A regional limb clinic needs a below-knee prosthetic leg to lend to people in their first year after amputation. The lent legs get hard use: long days of practice, stumbles, rain and sweat. The shrinking limb changes the fit, so the clinic must re-align the leg often. It must also be able to take the leg apart and rebuild it at the same alignment. Parts that wear against the body must be replaceable with hand tools. The wearer must be able to sit with the knee bent and to put the leg on unaided.

This is a middle-priced product. Everything below the limb should be reusable for the next wearer. The maker is an orthopaedic limb workshop that cannot do wet lamination and cannot pay for hard tooling for a single wearer.

The leg must be fit for testing to ISO 10328 at the level for a 100 kg wearer. Sizes below are for the reference wearer, a right leg.

| Item | Target or limit |
|---|---|
| Volume | 300 legs a year |
| Wearer | up to 100 kg |
| Standing | 1,000 N straight down |
| Push-off, every step | 1,200 N on the line from the kneecap tendon to the ball of the foot |
| Twist about the shank | 50 N m without slipping |
| Mass | 2.0 kg at most |
| Alignment at foot and at socket | 5° or more in any direction |
| Toe-out | 30° or more either way |
| Heel give at heel strike | 8 mm or more |
| Toe bend | 15° or more, springing back |
| Thigh above the knee | 360 to 500 mm round |
| Height above the ball of the foot | limb end 385 mm, kneecap tendon 490 mm |
| Shoe | 265 mm long and 95 mm wide inside, heel 10 mm higher than ball |

**Design reasoning**

## Push-off governs the leg

Standing puts 1,000 N nearly down the shank. Push-off is worse, because the ball lies 100 mm ahead of the ankle. The load line to the kneecap tendon passes 93 mm from the ankle joint's centre, so the ankle bears 1,200 N × 0.093 m = 112 N m. At the socket joint the lever is 67 mm, which gives 80 N m. The shank's stronger end joint therefore belongs at the bottom.

In swing the leg hangs from the wearer. At 2 kg and an assumed 3 g, that is about 60 N.

## Four choices

| Choice | Taken | Rejected, and why |
|---|---|---|
| Shank | central tube with a tilting joint at each end | Hollow load-bearing shell: 5° at the ankle moves the tendon 37 mm (420 × tan 5°), so each correction means sawing and rejoining it |
| Foot | rigid keel with a soft heel | Hinged ankle: a rubber stop 30 mm from the pin would take 112 / 0.03 = 3.7 kN every step, and wear. Carbon spring: needs lamination |
| Socket | printed nylon | Vacuum-formed sheet: cannot form the inward ledges that hold the metal anchor. Laminate: excluded |
| Suspension | leather cuff and thigh strap | Elastic sleeve: stocked by size, while one strap can cover the thigh range |

## Joints that tilt and return

Each joint is a four-sided boss on a dome of 25 mm radius. A hollow seat in the receiver rests on the dome. Four M8 set screws, inclined 15°, bear on the boss and draw the seat down. Backing off one screw and advancing its opposite tilts the leg.

At 15 N m a screw presses with 15 / (0.2 × 0.008) = 9.4 kN. Its line passes 32 mm from the dome's centre, so push-off shifts 112 / 0.032 = 3.5 kN between opposite screws. None comes loose.

The boss's neck is 11.9 mm across, blended with a 4 mm radius. If it carried all the bending at its height, it would see 109 N m / 254 mm³ = 430 MPa, and screw tension adds about 70. Stainless 17-4 PH aged to 38 HRC yields above 1,000 MPa, which the standard's proof load needs.

The receiver's waist is 25 mm and the boss 19 mm over its corners. That leaves 3 mm to slip the boss off two neighbouring screws while the other two keep the alignment.

## A plain end and a slit end for the tube

The tube is 7075 aluminium, 30 × 2 mm and 215 mm long, which sets the limb's height. For a shorter wearer it is cut down at its upper end.

A slit clamp at both ends would put a slit where bending is highest. The lower end is instead pressed onto a ground steel spigot, 48 mm long, with 0.05 mm interference and retaining compound. Just above the spigot the tube sees 102 N m / 1,061 mm³ = 96 MPa.

The upper end sits in the clamp, where toe-out is set. An M5 screw at 9 N m pulls with 9 kN. As a flexible band, that would hold 2π × 9 kN × 0.2 × 15 mm = 170 N m; closing the band costs some of this, so 140 N m is the estimate.

## A wooden keel inside a soft foot

The maple keel is 50 mm wide and 35 mm deep at the foot bolt. Through the 16 mm bolt hole, push-off gives 1,200 N × 100 mm / (34 × 35² / 6) = 17 MPa, before the bonded aluminium strip beneath takes its share. We take 50 MPa as the breaking stress with the grain at a slight angle.

The M10 bolt at 30 N m pulls with 15 kN and presses the adapter's 68 × 48 mm flange on the wood at about 5 MPa. Wood beds in, so the sliding sleeve under the bolt stops 2 mm short of the adapter and the bolt can be drawn up again.

Behind the bolt the keel's underside slopes up steeply to make room for a softer foam heel wedge. Ahead of it, 5 mm rubber belting runs on 51 mm past the keel's nose and springs the toes back. Two foam spacers hold its free end in the mould.

## Carrying the limb

The socket presses where the limb tolerates it: an 8 mm bar on the tendon, 140 mm above the socket's base, a counter-pad behind and a shelf under the shin bone's inner flare. The back brim stands 5 mm above the bar's middle and dips below it at the hamstrings, so the knee can bend. A 5 mm foam liner and a 10 mm end cap line it.

The steel anchor's four arms drop between ledges in the socket, turn 45° under them and are locked by poured epoxy.

The cuff hangs on two studs and has three holes each side, 11 mm apart. With the liner out, the inner stud unscrews and leaves with the cuff; the outer one stays bonded and its screw comes off from outside.

## Materials and processes at 300 a year

| Pieces | Material | Process and what it asks |
|---|---|---|
| Foot body, heel wedge | polyurethane foam, 0.5 and 0.35 g/cm³ | moulded; each needs a mould for every foot size and side, the body's with its parting line low on the forefoot |
| Keel | maple | milled, then sealed all over |
| Keel strip | aluminium 5052 | cut and bent, 4 mm inside radii |
| Bolt sleeve; tube | aluminium 7075 | turned; sawn, bored and anodised |
| Foot adapter, socket anchor | stainless 17-4 PH | investment cast and solution-treated, turned where they fit, then aged |
| Ankle receiver, tube clamp | stainless 17-4 PH | turned from bar, aged, fits ground |
| Socket | PA12 | powder printed for each wearer, no tooling |
| Liner cap | polyethylene foam | routed |
| Toe belting, sole plug; ankle plate, belting spacers | rubber; foam | cut from sheet |
| Tube ring | PA6 | turned |
| Cuff, lining, tabs | leather | cut flat, sewn and riveted |
| Strap and webbing | fabric tape | cut to length, sewn |

Bought parts are the screws, washers, dowels, studs, rivets, wire loop, epoxy and stock foam liner cone. The cone is shaped hot on a model of the limb. There are no cables or hoses.

## Building and servicing

1. Fit strip, sleeve, belting and spacers to the keel; mould the foot round them and glue on the wedge.
2. Bolt on the adapter from below and plug the sole.
3. Press the tube on the receiver, seat it on the foot and run in four screws. Slip the foam ankle plate down over it.
4. Fit the clamp and set toe-out.
5. Lock the anchor in the socket and prove it at 50 N m of twist, fit cuff and liner, then seat the socket on the clamp.
6. Thread the strap, align on the wearer and torque the set and pinch screws with thread locker.

The ankle plate lifts for the hex key. The sole plug comes out at a pry notch in the heel, for drawing up the foot bolt at the first check.

## Check against the brief

| Target | Verdict |
|---|---|
| 300 a year | Not shown: socket, liner and tube length suit the individual without hard tooling, but the hours that each leg takes at bench, printer and foot moulds must be worked out for six legs a week |
| 100 kg, 1,000 N, 1,200 N, ISO 10328 | To be tested. The sums at 1,200 N stay below yield, but for the edge of the clamp's relief hole; the standard's higher static loads, and fatigue at necks, spigot root and socket, are unproven. At its forefoot proof load of 2,013 N, on a line 120 mm ahead of the ankle, a neck that carried all the bending would see 2,013 N × 120 mm / 254 mm³ + 70 = 1,020 MPa, far past the 650 at which 420 stainless yields. All four joint halves are therefore 17-4 PH stainless, aged to yield above 1,000 MPa, which costs more than 420. That leaves the neck's surface about at yield, so before release the share of the bending that the dome takes must be worked out at the standard's proof and ultimate loads, and the neck thickened if it falls short; the proof test must then show what set it keeps |
| 50 N m twist | To be tested. Friction estimates: clamp 140, press fit 90, flange on keel 15 kN × 0.2 × 22 mm = 66 |
| 2.0 kg | To be weighed. The design estimate is 1.5 kg; adding up the pieces with foams at moulded density gives about 1.8 |
| 5° alignment | Met at both joints, though some set screws must then be changed for the next length: at 5° the boss's corner reaches 12.4 mm from the axis, in a bore of 13.5 mm radius |
| Return to the same alignment | Met with the joint upright: the flat points of two set screws, 5.5 mm across, reach 1.84 mm under the boss's edge, so it must shift 1.84 × √2 = 2.6 mm, and 3 mm is free; to be tried when tilted |
| 30° toe-out | Met: the tube turns freely in the loosened clamp |
| Heel give 8 mm | To be tested; estimate 10 |
| Toe bend 15° | To be tested; the foot is laid out for 20° |
| Thigh 360 to 500 mm | To be tried on wearers; estimated range 320 to 550 |
| Limb end 385, tendon 490 mm | Met: 385 and 491 |
| Shoe | Met: foot about 253 × 85 mm in 265 × 95 mm, heel rise 150 × tan 4° = 10 |
| Sitting, putting on unaided | To be tested with wearers |
| Worn parts by hand tools | Met: cuff and strap come off as one with a hex key; the liner lifts out |
| Reuse below the limb | Missed in part: foot, shank and clamp can be lent again, but the anchor is bonded into the socket, and a taller wearer needs a new tube and receiver. The old socket must be sawn off the anchor and the epoxy softened with heat, which the steel stands. Returned shanks are stocked by length, so that each goes to a wearer it fits. The miss stays open: either the anchor and the tube's lower end must be made separable, or the clinic must agree to these losses |
| Rain and sweat | To be tested; the 17-4 PH of the joint halves resists rust better than 420 |
| Middle price | Not costed; pieces and hours must be priced at 300 a year before release |

Known weak spots: the clamp's collar above the slit, and the edge of the slit's relief hole, which takes a small permanent set at first tightening. If the collar tapered straight from its widest point, its wall at the tube's end would be 3.2 mm, and one point above the slit would see an estimated 610 MPa at 1,200 N. That is a margin of 1,000 / 610 = 1.6, but the proof load is 2,013 / 1,200 = 1.7 times as high, and its line passes farther from the collar. The collar therefore keeps its 42 mm for 4 mm more, which leaves 5.5 mm of wall. This stiffens the slit's root, but even at twice the loss in closing the band, the clamp would hold 170 − 2 × 30 = 110 N m. Whether the wall is thick enough is still open: both spots must be worked out at the standard's static and fatigue loads, and no leg may go out to a wearer before that. The anchor depends on a sound epoxy pour to keep it from turning out from under its ledges, so each socket is given 50 N m of twist on the bench, in the direction that would free the anchor, before it goes out. The keel needs its bolt checked after bedding in.

design.py (build123d, millimetres) builds the pieces and their assembly, and ends with product, the parts list, where each made piece names the folder of its shop programs. Its other words: bodies: what moves as one, the first standing still; joins: how the copies of a body hold; joints: a tree, each at 0 in the pose drawn; after: joints that move first; holds_by: the pair that keeps a setting, or hand, or load; cables: drawn only; order: each copy with the way it comes from, and how far; show: about six seconds of the product at work; comes_out: pulls right out; slings: cloth or cord fast to two bodies; in_place: wound, tied or threaded where it sits; limbs: a latch, tab or flap that bends as part of its piece; carries: the load of its use; yearly: how many are made in a year; spec: the ratings, loads, sizes and flows of such a product; turn: leaves its place by turning; drives: what moves each axis. Part 1 of 2:

FILE: design.py
"""Modular below-knee prosthesis, right side: cuff, liner, socket, two pyramid joints, 30 mm tube and cushion-heel foot."""

import functools
import math
from bisect import bisect
from itertools import accumulate

from build123d import *


# The toes point to -x and the inner (medial) side is -y. Heights count from the ball of the foot, with the tube upright.
LEAN, HEEL_DROP = 4, 8  # barefoot, the leg leans back off its 10 mm heel rise
LEG = Pos(0, 0, -HEEL_DROP) * Rot(0, LEAN, 0)
TOE_OUT = 7

# Pyramid joint of the 30 mm modular system, the boss measured from the centre of its dome, the waist and cavity from the collar's face
DOME_R, DOME_EDGE = 25, 15.5
HUB_D = 2 * math.sqrt(DOME_R**2 - DOME_EDGE**2)
BOSS_TIP, BOSS_FLATS, BOSS_D, BOSS_SLOPE, NECK_R = 35.5, 16, 19, 15, 4
SEAT_D, CAVITY_D = 34, 27
WAIST_D, WAIST_FROM, WAIST_TO, CAVITY_FROM = 25, 5.5, 9.5, 14.5  # each set screw has 7 of thread, and the boss slips out past two that stay set
SEAT_FACE = math.sqrt(DOME_R**2 - (SEAT_D / 2) ** 2)
SEAT_DEPTH = math.sqrt(DOME_R**2 - (CAVITY_D / 2) ** 2) - SEAT_FACE
TILT = 7  # degrees in any one direction
HARDNESS = 38  # HRC of all four halves: 17-4 PH aged at 496 C yields above 1000 MPa
SET_D, SET_PITCH, SET_LENGTH, SET_BELOW_TIP, SET_BACK_OFF = 8, 1.25, 14, 4.2, 4.5
SET_ANGLES = (0, 90, 180, 270)  # each screw presses with 9 kN at 15 N m; one that ends over 2 deep or proud is changed for the next length

# Collar of both receivers, measured from its face
COLLAR_FACE_D, COLLAR_CHAMFER, COLLAR_D, COLLAR_WIDEST, COLLAR_ROUND, TUBE_SEAT = 36.6, 0.8, 42, 14, 5, 20
EDGE, LEAD_IN, CAST_ROUND = 0.5, 1, 0.8

# Tube, drawn to 30 h9 x 2 as in the modular system. Its lower end, which bears 114 N m at push-off, is bored and pressed onto the receiver's ground spigot.
# Friction alone holds about 90 N m of twist and 7 kN of pull; retaining compound adds to that, and seals the joint against water and fretting
TUBE_D, TUBE_WALL, TUBE_LENGTH, TUBE_CHAMFER = 30, 2, 215, 0.8
TUBE_BORE, TUBE_MOUTH, TUBE_BREAK, BORE_RUN_OUT = 26.4, 20, 0.2, 4  # the mouth's angle leads the spigot in and clears its root
RING_D, RING_HEIGHT, RING_PLAY, RING_CHAMFER = 36, 3.5, 0.3, 1.5

# Ankle receiver: a thick neck leads from the collar into the spigot, whose wall thins toward its tip so that the tube takes the load up gradually
RECEIVER_WIDEST, RECEIVER_ROUND, RECEIVER_HEIGHT = 16, 3, 19
SHOULDER_CONE, SHOULDER_ROUND, SHOULDER_AT = 1.5, 1, 22
PRESS, SPIGOT_LENGTH, SPIGOT_LEAD, SPIGOT_SLOPE = 0.05, 48, 1.5, 15
SPIGOT_D = TUBE_BORE + PRESS
ROOT_RISE, ROOT_BLEND, ROOT_ROUND = 0.6, 8, 0.8  # the root flares by a long blend and a short round, to about 210 MPa at push-off
SPIGOT_BORES = [(16, 27), (21, 42), (24, SHOULDER_AT + SPIGOT_LENGTH)]  # diameter, height
VAULT_D, VAULT_AT, VAULT_SLOPE, VAULT_ROUND = 27.2, 17.2, 20, 2.5  # the rounded room in which the boss tilts

# Tube clamp: the pinch screw, at 9 N m, draws the slit band shut, and friction on the tube holds about 140 N m of twist
CLAMP_HEIGHT, CLAMP_BORE, SLEEVE_D, BAND_D, BAND_FROM, BAND_CHAMFER = 50, 30.02, 33.4, 35, 30, 1.5
COLLAR_TO = 18  # the collar keeps its full width to here, which leaves 5.5 of wall at the tube's end, above the slit
CLAMP_NECK, BAND_TO = COLLAR_TO + (COLLAR_D - SLEEVE_D) / 2, CLAMP_HEIGHT - BAND_CHAMFER
LUG_REACH, LUG_WIDTH, LUG_ROOT, LUG_CORNER, LUG_CHAMFER = 24.5, 18, 5, 4, 2
SLIT, RELIEF_D, RELIEF_AT = 2, 6.5, 24  # the lugs close by 0.8 and never meet; the hole's edge takes a small set at the first tightening
PINCH_D, PINCH_PITCH, PINCH_LENGTH, PINCH_OUT, PINCH_AT, PINCH_CLEAR, PINCH_SPOT, PINCH_SEAT = 5, 0.8, 16, 19.5, 39.5, 5.5, 9.5, 8

# Foot, size 25
# Rows: x, inner side, outer side, sole, parting line, crown, y of the crown, fullness
FOOT_ROWS = [
    (-189, -25, 4, 6, 14, 24, -12, 2.8),
    (-166, -34, 20, 2.5, 12, 25, -17, 2.8),
    (-135, -41, 36, -0.5, 11, 28, -18, 2.5),
    (-105, -44, 40, -0.5, 11, 35, -16, 2.3),
    (-80, -42, 40, 4, 14, 51, -10, 2.3),
    (-55, -37, 37, 10, 18, 77, -7, 2.3),
    (-28, -33, 33, 14, 23, 108, -3, 2.3),
    (5, -33, 33, 10, 28, 124, 0, 2.5),
    (30, -34, 32, 9, 34, 114, 1, 2.5),
    (64, -33, 29, 12, 44, 92, 2, 2.5),
]
TOE_END, HEEL_END = (10, 12, 12), (30, 20, 30)  # rounding in plan, above and below the parting line
SOLE_FULLNESS, ARCH = 3.2, (-35, 45, 8)  # the arch's middle and length, and how far it shifts the tread outward
FOOT_POLE, BEAD_WIDTH, BEAD_PROUD = (0, -8), 0.8, 0.5  # the mould leaves a bead along its parting line
FOOT_TOP, OVAL_LENGTH, OVAL_WIDTH, OVAL_END = 84, 104, 60, 24
CLEFTS = [(-129, -13), (-129, -1), (-126, 11), (-122, 21)]  # where the clefts between the toes begin
CLEFT_WIDTH, CLEFT_SINK, CLEFT_NOTCH, CLEFT_FADE = 2.2, 0.45, 6, 12
NAILS = [(-174, -22, 17, 14), (-180, -5, 9, 8), (-166, 10, 8, 7), (-153, 21, 7, 6), (-137, 30, 6, 5)]  # x, y, length, width
NAIL_DEPTH = 1.6
WEDGE_AT, WEDGE_SLOPE, SEAM_WIDTH, SEAM_PROUD = (-13, 26), 40, 1.4, 0.4
TOE_BREAK, TOE_FLEX = (-104, 0, 13), 20  # the toes bend just ahead of the keel's nose
PLATE_THICKNESS, FOAM_GRIP = 6, 0.3  # the foot's foam seals round the adapter's flange, and the plate is pressed onto its base
ACCESS_D, PLUG_SEAT, PLUG_D, PLUG_THICKNESS, PLUG_AT, PRY_D = 21, 25, 28, 8, 13, 8  # the plug stops at a shoulder, and is pried out at a notch
# Polyurethane foams, in g/cm3: at heel strike the wedge gives about 10, and at push-off the sole under the keel's nose about 3
FOAM_DENSITY = {"Foot body": 0.5, "Heel wedge": 0.35}

# Keel, sealed all over, with its bolt sleeve, the bonded strip that takes its tension, and the toe belting
KEEL_TOP, KEEL_LAND, KEEL_WIDTH, KEEL_EDGE, KEEL_SHOULDER, KEEL_CORNER, KEEL_TIP = 80, 45, 50, 1, 12, 6, 2
KEEL_BACK_R, SHOULDER_PROUD = 26, 0.2  # the roundover cutter stays just clear of the flat faces
KEEL_BACK, KEEL_BACK_FOOT, KEEL_INSTEP, KEEL_NOSE = 39, 60, (-35, 40), -100  # the instep: where it leaves the top, and its slope
LAND_BACK, LAND_FRONT, KEEL_SLOPE, KEEL_KNEE, KEEL_RUN_OUT = 27, -24, 28, -68, 4
KEEL_GRAIN = KEEL_SLOPE / 2  # the grain rises from the nose toward the adapter, halfway between land and ramp
KEEL_GROOVE = ((-55, 42), (5, 67), 8, 2)  # from, to, width, depth: the foam keys into it
# The sleeve slides in the keel and ends short of the adapter's pilot, so the bolt squeezes the wood and can be drawn up again
SLEEVE_FOOT_D, SLEEVE_HUB_D, SLEEVE_HUB, SLEEVE_RIM, TAKE_UP = 44, 24, 8, 3, 2
STRIP_THICKNESS, STRIP_WIDTH, STRIP_BEND, STRIP_BACK, STRIP_BACK_WIDTH, STRIP_TOE, STRIP_HOLE = 3, 46, 4, 23, 32, 30, 17
PERFORATION_D, PERFORATIONS, HOLE_ROWS = 8, (18, 32), (-10, 10)
BELT_THICKNESS, BELT_WIDTH, BELT_SIDE, BELT_FROM, BELT_LENGTH, BELT_CORNER = 5, 46, -5, 3, 80, 8
BELT_MITRE = (24, 16)  # along and across: its outer corner follows the small toes, and 5 of foam or more covers it under every cleft
# Two spacers of the foot's own foam straddle the belting's free end. They stand on the mould's sole and stop 1.5 short of its crown, and the rising foam bonds them in
SPACER_THICKNESS, SPACER_LAP, SPACER_NOSE, SPACER_ABOVE, SPACER_BELOW, SPACER_SLOPE, SPACER_ROUND, SPACERS = 6, 7, 4, 9.5, 7.2, 10, 5, (-21, -7)
BELT_SCREWS, BELT_SCREW_D, BELT_SCREW_CLEAR, BELT_SCREW_PILOT, BELT_SCREW_LENGTH = (10, 19), 3.5, 4, 2.5, 20

# Foot adapter: its M10 bolt, at 30 N m with thread locker, presses the flange onto the keel with 5 MPa; push-off makes that 9 at the front and 2 at the back.
# Friction carries the twist, and two dowels set the direction
BASE_LENGTH, BASE_WIDTH, BASE_CORNER, BASE_THICKNESS = 48, 44, 7, 7
FLANGE_LENGTH, FLANGE_WIDTH, FLANGE_CORNER, FLANGE_THICKNESS = 68, 48, 16, FOOT_TOP - KEEL_TOP
PILOT_D, PILOT_LENGTH, PILOT_PLAY = 16, 9, 0.3
BOLT_D, BOLT_LENGTH, BOLT_CLEAR, BOLT_CORE, BOLT_THREAD, BOLT_DRILLED = 10, 50, 11, 8.5, 15, 18
DOWEL_D, DOWEL_LENGTH, DOWELS, DOWEL_SEAT, DOWEL_CLEAR = 6, 14, [(29, -7), (29, 7)], 6.1, 6.3

# Socket
# Rows: height, then the radius at the back and at every 45 degrees round by the outer side and the front
SOCKET_ROWS = [
    (0, 25, 25, 25, 25, 25, 25, 25, 25),
    (6, 30, 30, 30, 30, 30, 30, 30, 30),
    (16, 38, 38, 38, 38, 38, 38, 38, 38),
    (29, 45, 45, 45, 45, 45, 45, 45, 45),
    (45, 50, 50, 50, 51, 51, 49, 49, 50),
    (65, 52, 53, 54, 57, 56, 53, 53, 54),
    (89, 53, 56, 58, 64, 62, 56, 57, 56),
    (114, 54, 58, 60, 66, 65, 58, 59, 57),
    (131, 55, 60, 61, 68, 65, 59, 61, 60),
    (147, 59, 65, 62, 70, 68, 60, 62, 66),
    (164, 60, 66, 63, 73, 70, 61, 63, 67),
    (215, 62, 68, 65, 75, 72, 63, 65, 68),
]
# Brim: degrees from the back, height of the socket, height of the liner
# Behind the knee it stands 5 above the tendon's bar, and dips below the bar at both hamstrings, so that the knee bends to sit
BRIM = [(0, 145, 148), (18, 139, 142), (36, 135, 138), (52, 152, 158), (72, 190, 203), (92, 201, 213), (120, 190, 203), (150, 164, 180), (175, 154, 172), (205, 162, 183),
        (230, 183, 191), (258, 187, 196), (277, 180, 187), (297, 165, 170), (311, 154, 158), (322, 140, 143), (333, 133, 136), (346, 139, 142), (360, 145, 148)]
SOCKET_WALL, SOCKET_ABOVE_DOME = 5, 1.5
EXTRA_WALL = [(0, 3), (37, 3), (131, 0), (215, 0)]  # height, and how much thicker the wall is toward the anchor
# Inside, the wall presses where the limb bears weight and stands off its bones
# Rows: degrees from the back, height, half the width in degrees, half the height, and how far inward
BEARING_FORMS = [
    (180, 140, 42, 16, 8),  # bar under the kneecap, on the tendon
    (0, 124, 40, 22, 5),  # counter-pad at the back of the knee
    (36, 134, 16, 16, -1.5),  # channel for the outer hamstring
    (332, 132, 16, 16, -1.5),  # channel for the inner hamstrings
    (246, 117, 36, 30, 3),  # shelf under the shin bone's inner flare
    (180, 78, 30, 16, -2),  # room for the shin bone's crest; its cut end lies against the cap's thick side
    (64, 118, 22, 18, -1.5),  # room for the head of the fibula
]
LINER_WALL, LINER_PLAY = 5, 0.3
# The limb's end is a ball that runs smoothly into a taper, and between two heights the taper becomes the limb's own shape
END_R, END_AT, END_TAPER, END_BLEND = 42, 34, 12, (61, 95)
CAP_THICKNESS, CAP_CORNER, SCARF_FROM, SCARF_TO, SCARF_LAND = 10, 35, 52, 60, 0.5  # the end cap laps the liner's skived edge
CUP_FLOOR, CUP_TOP, CUP_FLOOR_D, CUP_TOP_D, BEDDING_TOP = 6, 34, 48, 77, 32
ARM_WIDTH, ARM_THICKNESS, ARM_TOP, HUB_BORE, HUB_HOLLOW_D, HUB_HOLLOW_FLOOR = 16, 3, 22, 5, 31, -6.5
KEY_D, KEY_UNDER, KEY_NOSE, KEY_ROOT, ANCHOR_PLAY, BAYONET = 52, 15, 27, 31, 0.6, 45  # four ledges over the anchor's arms
ARM_PLAY, KEY_RAMP = 0.8, (6, 1.5)  # over and round each arm, of which sintering and casting may take 0.5; the ramp's length and rise
# Each cuff stud is a binding post with a plain, polished barrel, on which the leather turns. The inner one slides into its seat: with the liner out, it is held by its
# knurled rim and unscrewed from inside, and comes away with the cuff. The outer one is bonded in from inside, and its screw comes off from outside.
STUD_D, STUD_SEAT, STUD_HOLE, STUD_GRIP, STUD_WASHER, STUD_SQUEEZE, STUD_PAD_D, STUD_RECESS_D = 5, 5.1, 5.4, 7, 1, 0.2, 16, 11
STUD_PAD_DEPTHS = (7, 4.5)  # inner and outer side: each pad ends within the wall all round
STUD_HEAD_D, STUD_RIM, STUD_DOME, STUD_THREAD, STUD_SCREW_LENGTH = 10, 0.8, 1.8, 4, 6

# Cuff and straps are flat blanks that drape. Bends: place along the blank, skew, angle, radius of the middle layer
CUFF_THICKNESS, LINING_THICKNESS = 2, 1.5
CUFF_FRONT, CUFF_DROOP, CUFF_LIFT = (-86, 131), 55, 60
CUFF_BENDS = [(21, 0, -28, 31), (52, 0, -30, 45), (83, 0, -32, 58)]
CUFF_LOWER, CUFF_UPPER, CUFF_ROUND = [(0, -17), (27, -17), (55, -26), (82, -44)], [(0, 17), (36, 17), (58, -9)], 20
CUFF_STUD, CUFF_ARM, CUFF_ARM_WIDTH, CUFF_ARM_END, CUFF_HOLES, CUFF_RIVET = (108, -49), -31, 19, 25, (0, 11, 22), (33, 3)
LINING_OUTLINE = [(0, -16), (26, -16), (48, -22), (68, -20), (68, -10), (58, 2), (44, 10), (28, 23), (18, 24), (14, 17), (0, 17)]
RIVET_HEAD_D, RIVET_HEAD, RIVET_POST_D, RIVET_TUBE_D, RIVET_TUBE, RIVET_HOLE, RIVET_SQUEEZE = 12, 1.2, 3, 4, 4.5, 4.3, 0.4
TAPE_WIDTH, TAPE_THICKNESS, STRAP_THICKNESS = 25, 1, 1.5  # 25 mm webbing and hook-and-loop tape
KEEPER_RETURN = 12
THREAD_D, STITCH, STITCH_IN, STITCH_BOX = 0.5, 4, 2, 24
TAB_THICKNESS, TAB_LENGTH, TAB_KNEE, TAB_OFFSET, TAB_CORNER = 3, 72, 12, 9.5, 8
INNER_TAB_SWING, OUTER_TAB_SWING, STRAP_CLEAR = (0, 32), (-125, 60), 20
INNER_TAB_TURN, INNER_TAB_BENDS = 21, [(14, 45, -89, 5), (37, -14, -24, 6)]
OUTER_TAB_TURN, OUTER_TAB_BENDS = 107, [(26, -35, -93, 7), (68, -7, -12, 14)]
CHAPE_ON_TAB, CHAPE_BEHIND, CHAPE_TURN, CHAPE_LENGTH, CHAPE_FOLD = 20, 4, -10, 38, 183
WIRE_D, LOOP_SPAN, LOOP_PITCH, LOOP_CORNER, LOOP_TILT = 2.5, 30, 10, 2.5, 19
FOLD_R = (WIRE_D + TAPE_THICKNESS) / 2
# The strap has pile, and tail and pad have hooks. Drawn through the loop and folded back, they close with a grip of 50 or more on thighs of 320 to 550 round;
# this wearer's is 360 to 390, and the fitter trims the tail to suit. Strap and tail are lapped in line behind the socket
STRAP_LENGTH, STRAP_LAP, TAIL_LENGTH, TAIL_LEG, TAIL_TILT = 273, 38, 331, 214, 71
STRAP_BENDS = [(53, -7, -21, 52), (97, 25, -63, 32), (150, 58, -64, 17), (203, 6, -15, 111), (241, -4, -35, 13)]
LEG_BENDS = [(49, 1, -48, 19), (71, -25, -23, 20), (110, -50, -64, 28), (162, -9, -22, 43), (196, 29, 31, 32)]
TAIL_BENDS = [*LEG_BENDS, (TAIL_LEG + FOLD_R * math.pi / 4, 0, 90, FOLD_R), (225, -7, 55, 5), (236, 12, 7, 37), (257, 25, 26, 58), (292, -34, -8, 65)]
PAD_LENGTH, PAD_SEAM = 214.5, [(208, 6), (166, 6), (157, -10), (143, 9), (122, -10), (121, 7)]


def tan(degrees):
    return math.tan(math.radians(degrees))


def polar(length, degrees):
    return Vector(length, 0).rotate(Axis.Z, degrees)


def between(rows, x):
    """The row at x, on curves that pass through the given rows and never overshoot them."""
    k = min(max(bisect(rows, (x,)) - 1, 0), len(rows) - 2)
    before, a, b, after = rows[max(k - 1, 0)], rows[k], rows[k + 1], rows[min(k + 2, len(rows) - 1)]
    h, out = b[0] - a[0], []
    t = (x - a[0]) / h
    for i in range(1, len(a)):
        rate = (b[i] - a[i]) / h
        beside = [(q[i] - p[i]) / (q[0] - p[0]) if p is not q else rate for p, q in ((before, a), (b, after))]
        p, q = (2 * r * rate / (r + rate) if r * rate > 0 else 0 for r in beside)
        out.append((1 + 2 * t) * (1 - t) ** 2 * a[i] + t * (1 - t) ** 2 * h * p + t * t * (3 - 2 * t) * b[i] + t * t * (t - 1) * h * q)
    return out


def skin(ribs, ruled=False):
    """A smooth solid over ribs that stand side by side all round; their first points lie in one plane, and so do their last."""
    count, rings = len(ribs), []
    panels = [(0, count // 4), (count // 4, count // 2), (3 * count // 4, count // 4)]  # first rib, and how many
    for ring in zip(*ribs):
        point = lambda k: Vector(ring[k % count])
        tangent = lambda k: (point(k + 1) - point(k - 1)) * (2 / 3) - (point(k + 2) - point(k - 2)) / 12
        rings.append(Wire([Edge.make_spline([point(k + i) for i in range(n + 1)], [tangent(k) * n, tangent(k + n) * n], parameters=[i / n for i in range(n + 1)], scale=False)
                           for k, n in panels]))
    return Solid.make_loft(rings, ruled)


def turned_section(*points):
    """Half the section of a round piece, from (radius, height) corners; a third number rounds the corner."""
    with BuildSketch(Plane.XZ) as section:
        with BuildLine():
            Polyline(*[p[:2] for p in points], close=True)
        make_face()
        for r, z, radius in (p for p in points if len(p) == 3):
            fillet(section.vertices().sort_by_distance((r, z, 0))[0], radius)
    return section.sketch


# ---- Pyramid joints

def boss_flank(half, domed):
    """Half the boss's section: a sloping face, and the neck that runs from it into the dome without a corner. Under a flat it runs out straight, clear of the dome."""
    tip, out, up = Vector(half, BOSS_TIP), polar(1, -BOSS_SLOPE), polar(1, 90 - BOSS_SLOPE)
    across = tip.dot(out) + NECK_R
    centre = out * across + up * math.sqrt((DOME_R + NECK_R) ** 2 - across**2)
    foot, root = centre - out * NECK_R, centre.normalized() * DOME_R
    edge = (HUB_D / 2 if domed else root.X + (root.Y - DOME_EDGE) * root.Y / root.X, DOME_EDGE)
    with BuildSketch(Plane.XZ) as flank:
        with BuildLine():
            Polyline(edge, (0, DOME_EDGE), (0, BOSS_TIP), tip, foot)
            RadiusArc(foot, root, -NECK_R)
            if domed:
                RadiusArc(root, edge, DOME_R)
            else:
                Line(root, edge)
        make_face()
    return flank.sketch


@functools.cache
def pyramid():
    """Dome and four-sided boss, about the dome's centre."""
    with BuildPart() as flats:
        extrude(boss_flank(BOSS_FLATS / 2, domed=False), amount=DOME_R, both=True)
        mirror(about=Plane.YZ)
    with BuildPart() as male:
        revolve(boss_flank(BOSS_D / 2, domed=True), Axis.Z)
        chamfer(male.faces().sort_by(Axis.Z)[-1].edges(), EDGE)
        add(flats.part, mode=Mode.INTERSECT)
        add(flats.part.rotate(Axis.Z, 90), mode=Mode.INTERSECT)
    return male.part


SET_TIP = (BOSS_FLATS / 2 - SET_BELOW_TIP * tan(BOSS_SLOPE), 0, BOSS_TIP - SET_BELOW_TIP - SEAT_FACE)
# The outer end of each set screw in a receiver, z pointing out of the collar
SET_PLACES = [Rot(0, 0, a) * Pos(SET_TIP) * Rot(0, 90 + BOSS_SLOPE, 0) * Pos(0, 0, SET_LENGTH) for a in SET_ANGLES]


def collar_section(corners):
    """A receiver's half section: waist, hollow seat and face, closed by the given corners up the outside and down the inside; a third number rounds the corner."""
    seat_in, seat_out = (CAVITY_D / 2, SEAT_DEPTH), (SEAT_D / 2, 0)
    with BuildSketch(Plane.XZ) as section:
        with BuildLine():
            Polyline(seat_out, (COLLAR_FACE_D / 2, 0), *[p[:2] for p in corners], (WAIST_D / 2, WAIST_TO), (WAIST_D / 2, WAIST_FROM), seat_in)
            RadiusArc(seat_in, seat_out, DOME_R)
        make_face()
        chamfer(section.vertices().sort_by_distance((COLLAR_FACE_D / 2, 0, 0))[0], COLLAR_CHAMFER)
        for r, z, radius in (p for p in corners if len(p) == 3):
            fillet(section.vertices().sort_by_distance((r, z, 0))[0], radius)
    return section.sketch


def set_screw_holes():
    with BuildPart() as holes:
        with Locations(*SET_PLACES):
            with Locations((0, 0, 2)):
                Cylinder(SET_D / 2, SET_LENGTH + 1, align=(Align.CENTER, Align.CENTER, Align.MAX))
    return holes.part


def receiver_section(stock=0.0):
    """With stock on the spigot, its root and its shoulder, as turned."""
    top, r, seat = SHOULDER_AT + SPIGOT_LENGTH, SPIGOT_D / 2 + stock, SHOULDER_AT + stock
    collar = [(COLLAR_D / 2, RECEIVER_WIDEST, RECEIVER_ROUND), (RING_D / 2, RECEIVER_HEIGHT), (TUBE_D / 2 + SHOULDER_CONE, RECEIVER_HEIGHT, SHOULDER_ROUND),
              (TUBE_D / 2, RECEIVER_HEIGHT + SHOULDER_CONE, SHOULDER_ROUND), (TUBE_D / 2, seat)]
    spigot = [(r + ROOT_RISE, seat, ROOT_ROUND), (r, seat + ROOT_RISE / tan(SPIGOT_SLOPE), ROOT_BLEND), (r, top - SPIGOT_LEAD), (r - SPIGOT_LEAD * tan(SPIGOT_SLOPE), top)]
    neck = SPIGOT_BORES[0][0] / 2
    vault = [(neck, VAULT_AT + (VAULT_D / 2 - neck) * tan(VAULT_SLOPE), VAULT_ROUND), (VAULT_D / 2, VAULT_AT, VAULT_ROUND), (VAULT_D / 2, CAVITY_FROM, VAULT_ROUND)]
    return collar_section([*collar, *spigot, *[(d / 2, z) for d, z in SPIGOT_BORES[::-1]], *vault])


def make_ankle_receiver():
    with BuildPart() as receiver:
        revolve(receiver_section(), Axis.Z)
        add(set_screw_holes(), mode=Mode.SUBTRACT)
    return receiver.part


def band_outline():
    """The clamp's band with its lugs, seen along the tube."""
    with BuildSketch() as band:
        Circle(BAND_D / 2)
        Rectangle(LUG_REACH - EDGE, LUG_WIDTH, align=(Align.MAX, Align.CENTER))
        fillet(band.vertices().group_by(Axis.X)[1], LUG_ROOT)
        fillet(band.vertices().group_by(Axis.X)[0], LUG_CORNER)
    return band.sketch


def clamp_section(bore=CLAMP_BORE):
    outside = [(COLLAR_D / 2, COLLAR_WIDEST), (COLLAR_D / 2, COLLAR_TO, COLLAR_ROUND), (SLEEVE_D / 2, CLAMP_NECK), (SLEEVE_D / 2, BAND_FROM), (LUG_REACH - LUG_CHAMFER, BAND_FROM), (LUG_REACH, BAND_FROM + LUG_CHAMFER),
               (LUG_REACH, BAND_TO - LUG_CHAMFER), (LUG_REACH - LUG_CHAMFER, BAND_TO), (BAND_D / 2, BAND_TO), (BAND_D / 2 - BAND_CHAMFER, CLAMP_HEIGHT)]
    inside = [(CLAMP_BORE / 2 + EDGE, CLAMP_HEIGHT), (bore / 2, CLAMP_HEIGHT - EDGE - (CLAMP_BORE - bore) / 2), (bore / 2, TUBE_SEAT), (CAVITY_D / 2, TUBE_SEAT)]
    return collar_section([*outside, *inside, (CAVITY_D / 2, CAVITY_FROM)])


def make_tube_clamp():
    with BuildPart() as clamp:
        revolve(clamp_section(), Axis.Z)
        with BuildSketch(Plane.XY.offset(BAND_FROM)):
            Circle(LUG_REACH + 1)
            add(band_outline(), mode=Mode.SUBTRACT)
        extrude(amount=CLAMP_HEIGHT, mode=Mode.SUBTRACT)
        add(set_screw_holes(), mode=Mode.SUBTRACT)
        with BuildSketch(Plane.YZ):
            with Locations((0, RELIEF_AT)):
                Circle(RELIEF_D / 2)
                Rectangle(SLIT, CLAMP_HEIGHT, align=(Align.CENTER, Align.MIN))
        extrude(amount=-LUG_REACH - 1, mode=Mode.SUBTRACT)
        for d, start, length in ((PINCH_D, 0, -BAND_D), (PINCH_CLEAR, 0, BAND_D), (PINCH_SPOT, PINCH_SEAT, BAND_D)):
            with BuildSketch(Plane(origin=(-PINCH_OUT, start, PINCH_AT), z_dir=(0, 1, 0))):
                Circle(d / 2)
            extrude(amount=length, mode=Mode.SUBTRACT)
    return clamp.part


def tube_section():
    r, raw, bore, depth = TUBE_D / 2, TUBE_D / 2 - TUBE_WALL, TUBE_BORE / 2, SPIGOT_LENGTH + LEAD_IN
    mouth = ROOT_RISE + ROOT_ROUND * tan(45 - SPIGOT_SLOPE / 2) + PRESS
    return turned_section((bore + mouth, 0), (r - TUBE_BREAK, 0), (r, TUBE_BREAK), (r, TUBE_LENGTH - EDGE), (r - EDGE, TUBE_LENGTH), (raw + TUBE_CHAMFER, TUBE_LENGTH),
                          (raw, TUBE_LENGTH - TUBE_CHAMFER), (raw, depth + BORE_RUN_OUT), (bore, depth), (bore, mouth / tan(TUBE_MOUTH)))


def make_tube():
    with BuildPart() as tube:
        revolve(tube_section(), Axis.Z)
    return tube.part


def ring_section():
    bore, r = (TUBE_D + RING_PLAY) / 2, RING_D / 2
    return turned_section((bore + SHOULDER_CONE, 0), (r, 0), (r, RING_HEIGHT - RING_CHAMFER), (r - RING_CHAMFER, RING_HEIGHT), (bore, RING_HEIGHT), (bore, SHOULDER_CONE))


def make_tube_ring():
    with BuildPart() as ring:
        revolve(ring_section(), Axis.Z)
    return ring.part


ADAPTER_CENTRE = BASE_THICKNESS - DOME_EDGE


def base_outline(grip=0.0):
    with BuildSketch() as base:
        RectangleRounded(BASE_LENGTH - 2 * grip, BASE_WIDTH - 2 * grip, BASE_CORNER - grip)
    return base.sketch


def flange_outline(grip=0.0):
    with BuildSketch() as flange:
        RectangleRounded(FLANGE_LENGTH - 2 * grip, FLANGE_WIDTH - 2 * grip, FLANGE_CORNER - grip)
    return flange.sketch


def adapter_body():
    """Flange, base and pyramid."""
    with BuildPart() as body:
        extrude(flange_outline(), amount=FLANGE_THICKNESS)
        extrude(base_outline(), amount=BASE_THICKNESS)
        fillet(body.faces().filter_by(Plane.XY).sort_by(Axis.Z)[1].inner_wires()[0].edges(), CAST_ROUND)
        with Locations((0, 0, ADAPTER_CENTRE)):
            add(pyramid())
    return body.part


def make_foot_adapter():
    pilot = (PILOT_D - PILOT_PLAY) / 2
    with BuildPart() as adapter:
        add(adapter_body())
        revolve(turned_section((0, 0), (pilot, 0), (pilot, EDGE - PILOT_LENGTH), (pilot - EDGE, -PILOT_LENGTH), (0, -PILOT_LENGTH)), Axis.Z)
        with Locations(Plane(origin=(0, 0, -PILOT_LENGTH), z_dir=(0, 0, -1))):
            Hole(BOLT_D / 2, BOLT_THREAD)
            Hole(BOLT_CORE / 2, BOLT_DRILLED)
        with Locations(*DOWELS):
            Hole(DOWEL_SEAT / 2, FLANGE_THICKNESS)
    return adapter.part


# ---- Foot

def rounding(distance, radius):
    return math.sqrt(1 - (1 - min(max(distance / radius, 0), 1)) ** 2)


def foot_height(x, y, side):
    """The skin's height above (side 1) or below (side -1) the parting line, and that line's; None outside the foot."""
    from_toe, from_heel = x - FOOT_ROWS[0][0], FOOT_ROWS[-1][0] - x
    if min(from_toe, from_heel) <= 0:
        return None
    inner, outer, sole, parting, crown, ridge, fullness = between(FOOT_ROWS, x)
    plan, above, below = (rounding(from_toe, toe) * rounding(from_heel, heel) for toe, heel in zip(TOE_END, HEEL_END))
    middle, half = (inner + outer) / 2, (outer - inner) / 2
    across = (y - middle) / (half * plan)
    if abs(across) >= 1:
        return None
    if side > 0:
        rise, shift = (crown - parting) * above, ridge - middle
    else:
        rise, shift, fullness = (sole - parting) * below, ARCH[2] * math.exp(-(((x - ARCH[0]) / ARCH[1]) ** 2)), SOLE_FULLNESS
    shift /= half
    return rise * (1 - abs((across - shift) / (1 - shift * across)) ** fullness) ** (1 / fullness), parting


OVAL_FLANK = (OVAL_LENGTH**2 / 4 + OVAL_WIDTH**2 / 4 - OVAL_LENGTH * OVAL_END) / (OVAL_WIDTH - 2 * OVAL_END)
OVAL_NORMAL = Vector(OVAL_LENGTH / 2 - OVAL_END, OVAL_FLANK - OVAL_WIDTH / 2).normalized()  # where an end meets a flank


def oval():
    """The foot's flat top: four arcs."""
    a, b = OVAL_LENGTH / 2, OVAL_WIDTH / 2
    meet = Vector(a - OVAL_END, 0) + OVAL_NORMAL * OVAL_END
    corners = [(meet.X, -meet.Y), (meet.X, meet.Y), (-meet.X, meet.Y), (-meet.X, -meet.Y)]
    with BuildSketch() as top:
        with BuildLine():
            for k, middle in enumerate([(a, 0), (0, b), (-a, 0), (0, -b)]):
                ThreePointArc(corners[k], middle, corners[(k + 1) % 4])
        make_face()
    return top.sketch


CLEFT_RAYS = [(math.atan2(y - FOOT_POLE[1], FOOT_POLE[0] - x), math.dist((x, y), FOOT_POLE)) for x, y in CLEFTS]
SOLE_POINTS, UPPER_POINTS = 18, 30


def foot_rib(angle, top):
    """Points from the middle of the sole, out round the parting line and up to the oval; angle 0 runs along the toes."""
    at = lambda r: (FOOT_POLE[0] - r * math.cos(angle), FOOT_POLE[1] + r * math.sin(angle))
    rim, beyond = 0.0, -2.0 * FOOT_ROWS[0][0]
    while beyond - rim > 1e-7:
        r = (rim + beyond) / 2
        rim, beyond = (r, beyond) if foot_height(*at(r), 1) else (rim, r)
    ankle = (top & Edge.make_line(at(0), at(OVAL_LENGTH))).edge().length
    sole_middle, halves = sum(foot_height(*FOOT_POLE, -1)), []
    for side, count in ((-1, SOLE_POINTS), (1, UPPER_POINTS)):
        path = []
        for k in range(301):
            r = rim - (rim - 2) * (k / 300) ** 2.5
            rise, parting = foot_height(*at(r), side)
            if rise + parting > FOOT_TOP:  # the wall is drawn in or out to meet the oval
                last, low = path[-1]
                path.append((last + (r - last) * (FOOT_TOP - low) / (rise + parting - low), FOOT_TOP))
                path = [(r + (ankle - path[-1][0]) * (max(z - path[0][1], 0) / (FOOT_TOP - path[0][1])) ** 2, z) for r, z in path]
                break
            clefts = [(1 / (1 + ((angle - a) * r / CLEFT_WIDTH) ** 2), max(r - root, 0)) for a, root in CLEFT_RAYS]
            sink = sum(near * CLEFT_SINK * math.tanh((run / CLEFT_FADE) ** 1.5) for near, run in clefts)
            notch = sum(near * CLEFT_NOTCH * (run / (run + rim - r)) ** 3 for near, run in clefts if run)
            path.append((r - notch, parting + rise * (1 - sink * (1 if side > 0 else 0.3))))
        run = [0, *accumulate(map(math.dist, path, path[1:]))]
        spots = []
        for k in range(count + 1):
            s = 0.9 * k + (run[-1] - 0.9 * count) * math.sin(math.pi / 2 * (k / count) ** 1.25) ** 2
            i = min(bisect(run, s) - 1, len(path) - 2)
            spots.append([p + (q - p) * (s - run[i]) / (run[i + 1] - run[i]) for p, q in zip(path[i], path[i + 1])])
        halves.append(spots)
    sole, upper = halves
    sole[-1][1] = sole_middle
    return [(*at(r), z) for r, z in sole[:0:-1] + upper]


@functools.cache
def foot_ribs():
    """The ribs stand closest at the toes."""
    top, middle, count, crowding = oval().face(), sum(a for a, _ in CLEFT_RAYS) / len(CLEFTS), 136, 4.2
    return [foot_rib(middle + math.pi * math.sinh(crowding * (2 * k / count - 1)) / math.sinh(crowding), top) for k in range(count)]


@functools.cache
def foot_skin():
    """The whole foot, heel wedge included, with flat treads under ball and heel."""
    with BuildPart() as foot:
        add(skin(foot_ribs()))
        with BuildSketch(Plane(LEG.inverse())):
            Rectangle(-3 * FOOT_ROWS[0][0], 3 * OVAL_WIDTH)
        extrude(amount=-HEEL_DROP, mode=Mode.SUBTRACT)
    return foot.part


def parting_bead():
    """A thin layer along the parting line, whose edge stands proud of the skin from the toes to the heel wedge."""
    rim = [Vector(rib[SOLE_POINTS][:2]) for rib in foot_ribs()]
    outward = lambda k: Axis.Z.direction.cross(rim[(k + 1) % len(rim)] - rim[k - 1]).normalized()
    line = [Vector(x, between(FOOT_ROWS, x)[3]) for x in range(FOOT_ROWS[0][0] - 2, 0, 5)]
    upper, lower = ([p + (0, side * BEAD_WIDTH / 2) for p in line] for side in (1, -1))
    with BuildPart() as bead:
        with BuildSketch():
            with BuildLine():
                Spline(*[p + outward(k) * BEAD_PROUD for k, p in enumerate(rim)], periodic=True)
            make_face()
        extrude(amount=KEEL_LAND)
        with BuildSketch(Plane.XZ):
            with BuildLine():
                Spline(*upper)
                Spline(*lower)
                Line(upper[0], lower[0])
                Line(upper[-1], lower[-1])
            make_face()
        extrude(amount=OVAL_WIDTH, both=True, mode=Mode.INTERSECT)
        split(bisect_by=WEDGE_PLANE.offset(SEAM_WIDTH / 2), keep=Keep.TOP)
    return bead.part


@functools.cache
def nail_recesses():
    with BuildPart() as nails:
        for x, y, length, width in NAILS:
            point, normal = foot_skin().find_intersection_points(Axis((x, y, FOOT_TOP), (0, 0, -1)))[0]
            with BuildSketch(Plane(origin=point, x_dir=normal.cross(Axis.Y.direction), z_dir=normal).offset(-NAIL_DEPTH * width / NAILS[0][3])):
                RectangleRounded(length, width, 0.4 * width)
            extrude(amount=3, dir=(0, 0, 1))
    return nails.part


WEDGE_PLANE = Plane(origin=(WEDGE_AT[0], 0, WEDGE_AT[1]), x_dir=(1, 0, tan(WEDGE_SLOPE)), z_dir=(-tan(WEDGE_SLOPE), 0, 1))
KNEE = Vector(KEEL_KNEE, KEEL_LAND - (LAND_FRONT - KEEL_KNEE) * tan(KEEL_SLOPE))
# The keel's three lower faces, x running forward and z out of the wood
LAND = Pos(0, 0, KEEL_LAND) * Rot(0, 180, 0)
RAMP = Pos(LAND_FRONT, 0, KEEL_LAND) * Rot(0, 180 - KEEL_SLOPE, 0)
RUN_OUT = Pos(KNEE.X, 0, KNEE.Y) * Rot(0, 180 - KEEL_RUN_OUT, 0)
BELT_AT, SLEEVE_AT = RUN_OUT * Pos(BELT_FROM, 0, STRIP_THICKNESS), Pos(0, 0, KEEL_LAND - STRIP_THICKNESS)
SCREW_PLACES = [RUN_OUT * Pos(x, y, 0) for x in BELT_SCREWS for y in HOLE_ROWS]
SCREW_GRIP = STRIP_THICKNESS + BELT_THICKNESS  # the countersunk heads are drawn flush into the belting
SLEEVE_LENGTH = STRIP_THICKNESS + KEEL_TOP - KEEL_LAND - PILOT_LENGTH - TAKE_UP


def keel_profile():
    """The keel seen from the side, in x and z."""
    nose_low = (KEEL_NOSE, KNEE.Y - (KEEL_KNEE - KEEL_NOSE) * tan(KEEL_RUN_OUT))
    nose_high = (KEEL_NOSE, KEEL_TOP - (KEEL_INSTEP[0] - KEEL_NOSE) * tan(KEEL_INSTEP[1]))
    corners = [((KEEL_BACK, KEEL_TOP), KEEL_TIP), ((KEEL_INSTEP[0], KEEL_TOP), KEEL_TIP), (nose_high, KEEL_TIP), (nose_low, KEEL_TIP), (KNEE, STRIP_BEND),
               ((LAND_FRONT, KEEL_LAND), STRIP_BEND + STRIP_THICKNESS), ((LAND_BACK, KEEL_LAND), KEEL_CORNER), ((KEEL_BACK, KEEL_BACK_FOOT), KEEL_CORNER)]
    with BuildSketch() as side:
        with BuildLine():
            Polyline(*[c for c, _ in corners], close=True)
        make_face()
        for corner, radius in corners:
            fillet(side.vertices().sort_by_distance(Vector(corner))[0], radius)
    return side.sketch


INSTEP = Pos(KEEL_INSTEP[0], 0, KEEL_TOP) * Rot(0, -KEEL_INSTEP[1], 0)


@functools.cache
def keel_body():
    """The keel's outside, with the grooves that the foam keys into."""
    start, end, groove_width, groove_depth = KEEL_GROOVE
    with BuildPart() as keel:
        with BuildSketch(Plane.XZ):
            add(keel_profile())
        extrude(amount=KEEL_WIDTH / 2, both=True)
        chamfer([e for f in keel.faces().filter_by(Plane.XZ) for e in f.edges()], KEEL_EDGE)
        with BuildSketch(Plane(INSTEP * Plane.YZ.location)):
            Rectangle(2 * KEEL_WIDTH, 2 * KEEL_SHOULDER)
            with Locations((0, SHOULDER_PROUD - KEEL_WIDTH / 2)):
                RectangleRounded(KEEL_WIDTH + 2 * SHOULDER_PROUD, KEEL_WIDTH, KEEL_SHOULDER, mode=Mode.SUBTRACT)
        extrude(amount=-KEEL_NOSE, both=True, mode=Mode.SUBTRACT)
        with BuildSketch():
            Rectangle(KEEL_WIDTH, 2 * KEEL_WIDTH, align=(Align.MIN, Align.CENTER))
            with Locations((KEEL_BACK - 1 - KEEL_BACK_R, 0)):
                Circle(KEEL_BACK_R, mode=Mode.SUBTRACT)
                Rectangle(KEEL_WIDTH, 2 * KEEL_WIDTH, align=(Align.MAX, Align.CENTER), mode=Mode.SUBTRACT)
        extrude(amount=FOOT_TOP, mode=Mode.SUBTRACT)
        for side in (1, -1):
            with BuildSketch(Plane.XZ.offset(side * KEEL_WIDTH / 2)):
                SlotCenterPoint((Vector(start) + Vector(end)) / 2, end, groove_width)
            extrude(amount=groove_depth, both=True, mode=Mode.SUBTRACT)
    return keel.part


def make_keel():
    with BuildPart() as keel:
        add(keel_body())
        with Locations((0, 0, KEEL_TOP)):
            Hole(PILOT_D / 2)
            with Locations(*DOWELS):
                Hole(DOWEL_CLEAR / 2, DOWEL_LENGTH - FLANGE_THICKNESS + 1)
        with Locations(*SCREW_PLACES):
            Hole(BELT_SCREW_PILOT / 2, BELT_SCREW_LENGTH - SCREW_GRIP)
    return keel.part


def sleeve_section(bore=BOLT_CLEAR):
    """From the face of its broad foot, which lies under the strip."""
    body, foot = (PILOT_D - PILOT_PLAY) / 2, SLEEVE_FOOT_D / 2
    return turned_section((bore / 2, SLEEVE_LENGTH), (body - EDGE, SLEEVE_LENGTH), (body, SLEEVE_LENGTH - EDGE), (body, 0), (foot, 0), (foot, -SLEEVE_RIM),
                          (SLEEVE_HUB_D / 2, -SLEEVE_HUB), (bore / 2, -SLEEVE_HUB))


def make_bolt_sleeve():
    with BuildPart() as sleeve:
        revolve(sleeve_section(), Axis.Z)
    return sleeve.part


@functools.cache
def strip_body():
    """The strip that lies along the keel's underside, with its perforations."""
    def line(depth):
        places = [LAND * Pos(-STRIP_BACK, 0, depth), RAMP * Pos(depth * tan(KEEL_SLOPE / 2), 0, depth),
                  RUN_OUT * Pos(-depth * tan((KEEL_SLOPE - KEEL_RUN_OUT) / 2), 0, depth), RUN_OUT * Pos(STRIP_TOE, 0, depth)]
        return [Vector(p.position.X, p.position.Z) for p in places]

    upper, lower, outside = line(0), line(STRIP_THICKNESS), STRIP_BEND + STRIP_THICKNESS
    with BuildPart() as strip:
        with BuildSketch(Plane.XZ) as side:
            with BuildLine():
                Polyline(*upper, *lower[::-1], close=True)
            make_face()
            for corner, radius in ((upper[1], outside), (upper[2], STRIP_BEND), (lower[1], STRIP_BEND), (lower[2], outside)):
                fillet(side.vertices().sort_by_distance(corner)[0], radius)
        extrude(amount=STRIP_WIDTH / 2, both=True)
        chamfer(strip.edges().filter_by(Axis.Z).group_by(Axis.X)[-1], (STRIP_WIDTH - STRIP_BACK_WIDTH) / 2)
        with Locations(*[RAMP * Pos(x, y, 0) for x in PERFORATIONS for y in HOLE_ROWS]):
            Hole(PERFORATION_D / 2, 2 * STRIP_THICKNESS)
    return strip.part


def make_keel_strip():
    with BuildPart() as strip:
        add(strip_body())
        with Locations(LAND):
            Hole(STRIP_HOLE / 2, 2 * STRIP_THICKNESS)
        with Locations(*SCREW_PLACES):
            Hole(BELT_SCREW_CLEAR / 2, 2 * STRIP_THICKNESS)
    return strip.part


BELT_HOLES = [(x - BELT_FROM, y, BELT_SCREW_CLEAR) for x in BELT_SCREWS for y in HOLE_ROWS]


def belting_blank():
    with BuildSketch() as blank:
        with Locations((0, BELT_SIDE)):
            Rectangle(BELT_LENGTH, BELT_WIDTH, align=(Align.MIN, Align.CENTER))
        corner = Vector(BELT_LENGTH, BELT_SIDE + BELT_WIDTH / 2)
        Polygon(corner, corner - (BELT_MITRE[0], 0), corner - (0, BELT_MITRE[1]), align=None, mode=Mode.SUBTRACT)
        fillet(blank.vertices().sort_by(Axis.X)[2:], BELT_CORNER)
    return blank.sketch


def make_toe_belting():
    with BuildPart() as belting:
        extrude(belting_blank(), amount=BELT_THICKNESS)
        for x, y, d in BELT_HOLES:
            with Locations((x, y)):
                Hole(d / 2, BELT_THICKNESS)
    return belting.part


SPACER_PLACES = [BELT_AT * Pos(BELT_LENGTH, y + SPACER_THICKNESS / 2, 0) * Rot(90, 0, 0) for y in SPACERS]


def spacer_blank():
    """From the belting's upper front edge, with y toward the sole."""
    foot = lambda x: (x, BELT_THICKNESS + SPACER_BELOW - x * tan(SPACER_SLOPE))
    with BuildSketch() as blank:
        Polygon((-SPACER_LAP, -SPACER_ABOVE), (SPACER_NOSE, -SPACER_ABOVE), foot(SPACER_NOSE), foot(-SPACER_LAP), align=None)
        fillet(blank.vertices().group_by(Axis.Y)[0], SPACER_ROUND)
        Rectangle(2 * SPACER_LAP, BELT_THICKNESS, align=(Align.MAX, Align.MIN), mode=Mode.SUBTRACT)
    return blank.sketch


def make_belting_spacer():
    with BuildPart() as spacer:
        extrude(spacer_blank(), amount=SPACER_THICKNESS)
    return spacer.part

@functools.cache
def foot_core():
    """All that stands in the mould when the foot is foamed: keel, strip, sleeve, belting and spacers."""
    with BuildPart() as core:
        add(keel_body())
        add(strip_body())
        revolve(SLEEVE_AT * sleeve_section(bore=0), Axis.Z)
        extrude(BELT_AT * belting_blank(), amount=BELT_THICKNESS)
        with Locations(*SPACER_PLACES):
            add(make_belting_spacer())
    return core.part


def sole_pin():
    """The mould's pin, which leaves the way to the bolt."""
    with BuildPart() as pin:
        Cylinder(ACCESS_D / 2, SLEEVE_AT.position.Z - SLEEVE_HUB, align=(Align.CENTER, Align.CENTER, Align.MIN))
    return pin.part


@functools.cache
def foot_outside():
    with BuildPart() as foot:
        add(foot_skin())
        split(bisect_by=WEDGE_PLANE, keep=Keep.TOP)
        seat = foot.faces().filter_by(WEDGE_PLANE).sort_by(SortBy.AREA)[-1]
        extrude(scale(seat, 1 + 2 * SEAM_PROUD / OVAL_WIDTH, about=seat.center(), mode=Mode.PRIVATE).face(), amount=SEAM_WIDTH, dir=WEDGE_PLANE.z_dir)
        add(parting_bead())
        add(nail_recesses(), mode=Mode.SUBTRACT)
        add(sole_pin(), mode=Mode.SUBTRACT)
        with BuildSketch(Plane.XY.offset(KEEL_TOP)):
            add(flange_outline(FOAM_GRIP))
        extrude(amount=2 * FLANGE_THICKNESS, mode=Mode.SUBTRACT)
    return foot.part


def make_foot_body():
    with BuildPart() as foot:
        add(foot_outside())
        add(foot_core(), mode=Mode.SUBTRACT)
    return foot.part


def make_heel_wedge():
    with BuildPart() as wedge:
        add(foot_skin())
        split(bisect_by=WEDGE_PLANE, keep=Keep.BOTTOM)
        add(foot_core(), mode=Mode.SUBTRACT)
        add(sole_pin(), mode=Mode.SUBTRACT)
        for x, d, top in ((0, PLUG_SEAT, PLUG_AT + PLUG_THICKNESS), (PLUG_D / 2, PRY_D, PLUG_AT + PLUG_THICKNESS / 2)):
            with Locations((x, 0)):
                Hole(d / 2, top)
    return wedge.part


def make_ankle_plate():
    # It slips over the receiver's collar, and is lifted when the ankle's screws are turned
    with BuildPart() as plate:
        with BuildSketch():
            add(oval())
            add(base_outline(FOAM_GRIP), mode=Mode.SUBTRACT)
        extrude(amount=PLATE_THICKNESS)
    return plate.part


def make_sole_plug():
    with BuildPart() as plug:
        with BuildSketch():
            Circle(PLUG_D / 2)
        extrude(amount=PLUG_THICKNESS)
    return plug.part


# ---- Socket

def bearing_form(angle, z):
    """How far the bar, pads and reliefs move the socket's inside toward the limb."""
    spans = [(math.hypot(((angle - a + 180) % 360 - 180) / width, (z - at) / height), inward) for a, at, width, height, inward in BEARING_FORMS]
    return sum(inward * math.cos(math.pi / 2 * span) ** 2 for span, inward in spans if span < 1)


END_CENTRE, SKIN_DEPTH = END_AT + END_R, SOCKET_WALL + LINER_PLAY + LINER_WALL


def end_radius(z, depth):
    """The round lower end of a face that lies depth inside the socket: the taper, which on the limb itself closes in the ball."""
    taper = math.radians(END_TAPER)
    if depth > SKIN_DEPTH - LINER_PLAY and z < END_CENTRE - END_R * math.sin(taper):
        return math.sqrt(END_R**2 - (END_CENTRE - z) ** 2)
    return (END_R + SKIN_DEPTH - depth) / math.cos(taper) + (z - END_CENTRE) * math.tan(taper)


def limb(angle, z, depth):
    """A point that lies depth inside the socket's outer face, at that angle and height."""
    def outer(a, h):
        turns = [math.radians(a - 45 * k) for k in range(8)]
        r = sum(radius * (1 + 2 * (math.cos(t) + math.cos(2 * t) + math.cos(3 * t)) + math.cos(4 * t)) / 8 for radius, t in zip(between(SOCKET_ROWS, h), turns))
        return Vector(r * math.cos(math.radians(a)), r * math.sin(math.radians(a)), h)

    here = outer(angle, z)
    if not depth:
        return here
    normal = (outer(angle + 1, z) - here).cross(outer(angle, z + 4) - outer(angle, max(z - 4, 0))).normalized()
    inward = Vector(normal.X, normal.Y, 0) / (normal.Z**2 - 1)
    own, end = here + inward * (depth + between(EXTRA_WALL, z)[0]), polar(end_radius(z, depth), angle) + (0, 0, z)
    share = min(max((z - END_BLEND[0]) / (END_BLEND[1] - END_BLEND[0]), 0), 1)
    return end + (own - end) * (share * share * (3 - 2 * share)) + inward * (bearing_form(angle, z) * min(depth / SOCKET_WALL, 1))


def shell(outside, wall, brim, bottom, floor):
    """A cup on the limb's shape: up its outside, over a rounded brim and down its inside."""
    ribs, count = [], 22
    for angle in range(0, 360, 6):
        top = between(BRIM, angle)[brim] - wall / 2
        heights = lambda low: [low + (top - low) * (1 - math.cos(math.pi * (k / count) ** 0.9)) / 2 * 0.75 + (top - low) * 0.25 * k / count for k in range(count + 1)]
        rim = [limb(angle, top + wall / 2 * math.sin(t), outside + wall / 2 * (1 - math.cos(t))) for t in (k * math.pi / 5 for k in range(1, 5))]
        ribs.append([limb(angle, z, outside) for z in heights(bottom)] + rim + [limb(angle, z, outside + wall) for z in heights(floor)[::-1]])
    return skin(ribs)


SOCKET_CENTRE = DOME_EDGE - SOCKET_ABOVE_DOME
HUB_HOLLOW = [(0, HUB_HOLLOW_FLOOR), (HUB_BORE, HUB_HOLLOW_FLOOR, 3 * CAST_ROUND), (HUB_HOLLOW_D / 2, 0, 3 * CAST_ROUND), (HUB_HOLLOW_D / 2 + 1, CUP_FLOOR + ARM_THICKNESS)]
CUP_SLOPE = (CUP_TOP_D - CUP_FLOOR_D) / 2 / (CUP_TOP - CUP_FLOOR)


def cup_radius(z, inside=0.0):
    return CUP_FLOOR_D / 2 + (z - CUP_FLOOR) * CUP_SLOPE - inside * math.hypot(1, CUP_SLOPE)


def arm_cross(play=0.0, turn=0):
    with BuildSketch() as cross:
        Rectangle(2 * CUP_TOP_D, ARM_WIDTH + 2 * play, rotation=turn)
        Rectangle(ARM_WIDTH + 2 * play, 2 * CUP_TOP_D, rotation=turn)
    return cross.sketch


def socket_keys():
    """The arms, buttered with epoxy, drop between these ledges and turn in under a ramp to a stop; the bedding then locks them, so that weight and bending bear on the nylon."""
    under, slot = ARM_TOP + ARM_PLAY, ARM_WIDTH / 2 + ANCHOR_PLAY
    with BuildPart() as keys:
        revolve(turned_section((KEY_D / 2, KEY_UNDER), (cup_radius(KEY_UNDER) + 1, KEY_UNDER), (cup_radius(KEY_ROOT) + 1, KEY_ROOT), (cup_radius(KEY_ROOT), KEY_ROOT), (KEY_D / 2, KEY_NOSE)), Axis.Z)
        for turn, top in ((BAYONET, CUP_TOP), (BAYONET / 2, under), (0, under)):
            extrude(arm_cross(ANCHOR_PLAY, turn), amount=top, mode=Mode.SUBTRACT)
        with BuildSketch(*[Plane.YZ.rotated((0, 0, BAYONET + 90 * k)) for k in range(4)]):
            Polygon((-slot - KEY_RAMP[0], under), (-slot, under), (-slot, under + KEY_RAMP[1]), align=None)
        extrude(amount=CUP_TOP_D / 2, mode=Mode.SUBTRACT)
    return keys.part


def make_socket():
    hub = HUB_D / 2 + ANCHOR_PLAY
    with BuildPart() as socket:
        add(shell(0, SOCKET_WALL, 0, 0, CUP_TOP))
        revolve(turned_section((0, -1), (hub, -1), (hub, CUP_FLOOR - LEAD_IN), (hub + LEAD_IN, CUP_FLOOR), (CUP_FLOOR_D / 2, CUP_FLOOR), (cup_radius(CUP_TOP + EDGE), CUP_TOP + EDGE), (0, CUP_TOP + EDGE)), Axis.Z, mode=Mode.SUBTRACT)
        add(socket_keys())
        for place, depth in zip(STUD_PLACES, STUD_PAD_DEPTHS):
            with BuildSketch(Plane(place).offset(-CUFF_THICKNESS / 2)):
                Circle(STUD_PAD_D / 2)
            extrude(amount=-depth)
            with BuildSketch(Plane(place).offset(STUD_FLOOR)):
                Circle(STUD_RECESS_D / 2)
            extrude(amount=-2 * SOCKET_WALL, mode=Mode.SUBTRACT)
            with Locations(place):
                Hole(STUD_SEAT / 2, 2 * SOCKET_WALL)
    return socket.part


@functools.cache
def make_socket_anchor():
    # Pyramid with a hollow dome and four arms that lie in the socket's end
    outer, inner = lambda z: (cup_radius(z, ARM_PLAY), z), lambda z: (cup_radius(z, ARM_PLAY + ARM_THICKNESS), z)
    deck = CUP_FLOOR + ARM_THICKNESS
    with BuildPart() as anchor:
        revolve(turned_section((0, -SOCKET_ABOVE_DOME), (HUB_D / 2, -SOCKET_ABOVE_DOME), (HUB_D / 2, CUP_FLOOR, CAST_ROUND), outer(CUP_FLOOR), outer(ARM_TOP), inner(ARM_TOP),
                               (*inner(deck), CAST_ROUND), (0, deck)), Axis.Z)
        with BuildSketch():
            add(arm_cross())
            Circle(inner(deck)[0] - EDGE)
        extrude(amount=CUP_TOP, both=True, mode=Mode.INTERSECT)
        with Locations(Pos(0, 0, SOCKET_CENTRE) * Rot(180, 0, 0)):
            add(pyramid())
        revolve(turned_section(*HUB_HOLLOW, (0, deck)), Axis.Z, mode=Mode.SUBTRACT)
        Hole(HUB_BORE / 2)
    return anchor.part


CAP_RIM = Vector(end_radius(SCARF_TO, SOCKET_WALL + LINER_PLAY), SCARF_TO)
SCARF = [Vector(end_radius(SCARF_FROM, SKIN_DEPTH), SCARF_FROM), CAP_RIM - (SCARF_LAND, 0)]


def cap_section():
    """A dish that lies on the bedding, a side that fills the socket's taper, the scarf, and the cup for the limb's end."""
    bottom, corner = Vector(0, END_AT - CAP_THICKNESS), Vector(end_radius(CAP_CORNER, SOCKET_WALL + LINER_PLAY), CAP_CORNER)
    with BuildSketch(Plane.XZ) as section:
        with BuildLine():
            TangentArc(bottom, corner, tangent=(1, 0))
            Polyline(corner, CAP_RIM, *SCARF[::-1])
            RadiusArc(SCARF[0], (0, END_AT), END_R)
            Line((0, END_AT), bottom)
        make_face()
    return section.sketch


def make_anchor_bedding():
    # Filled epoxy, poured into the socket over the anchor, whose bore is stopped with wax; a dished former shapes its top
    with BuildPart() as bedding:
        revolve(turned_section(*HUB_HOLLOW, (HUB_D / 2, CUP_FLOOR), (CUP_FLOOR_D / 2, CUP_FLOOR), (cup_radius(BEDDING_TOP), BEDDING_TOP), (0, BEDDING_TOP)), Axis.Z)
        add(socket_keys(), mode=Mode.SUBTRACT)
        add(make_socket_anchor(), mode=Mode.SUBTRACT)
        revolve(cap_section(), Axis.Z, mode=Mode.SUBTRACT)
    return bedding.part


def make_liner():
    # A stock cone of polyethylene foam, as fitted: heated to 130 C, pulled over the plaster model of the limb with no mould, trimmed at the brim and skived for the cap
    inside, below = SCARF[0] - (SCARF[1] - SCARF[0]) / 8, SCARF_FROM - 5
    with BuildPart() as liner:
        add(shell(SOCKET_WALL + LINER_PLAY, LINER_WALL, 1, below + 1, below + 3))
        revolve(turned_section((0, below), (CUP_TOP_D, below), (CUP_TOP_D, SCARF_TO), tuple(SCARF[1])[:2], (inside.X, inside.Y), (0, inside.Y)), Axis.Z, mode=Mode.SUBTRACT)
    return liner.part


def make_liner_cap():
    with BuildPart() as cap:
        revolve(cap_section(), Axis.Z)
    return cap.part


# ---- Cuff and straps

def bend_line(bend):
    """The frame at the start of a bend, x square to its line, and the length of blank that the bend takes."""
    at, skew, angle, radius = bend
    length = radius * math.radians(abs(angle))
    return Pos(at, 0) * Rot(0, 0, skew) * Pos(-length / 2, 0), length


def drape(bends, x, y):
    """The move that brings the blank at (x, y) to where it lies after the bends."""
    move = Location()
    for bend in bends:
        line, length = bend_line(bend)
        taken, radius = min((line.inverse() * Pos(x, y)).position.X, length), math.copysign(bend[3], bend[2])
        if taken > 0:
            move = move * line * Pos(0, 0, radius) * Rot(0, -math.degrees(taken / radius), 0) * Pos(-taken, 0, -radius) * line.inverse()
    return move


def on(bends, x, y, above=0.0):
    return drape(bends, x, y) * Pos(x, y, above)


def both_ways(bends):
    return bends + [(-at, 180 - skew, angle, radius) for at, skew, angle, radius in bends]


def layer(bends, above):
    """The bends of a layer that lies so far above another's middle."""
    out, gained = [], Vector()
    for at, skew, angle, radius in bends:
        step = polar(-above * math.radians(angle), skew)
        shift = gained + step / 2
        out.append((at + shift.X + shift.Y * tan(skew), skew, angle, radius - above * math.copysign(1, angle)))
        gained += step
    return out
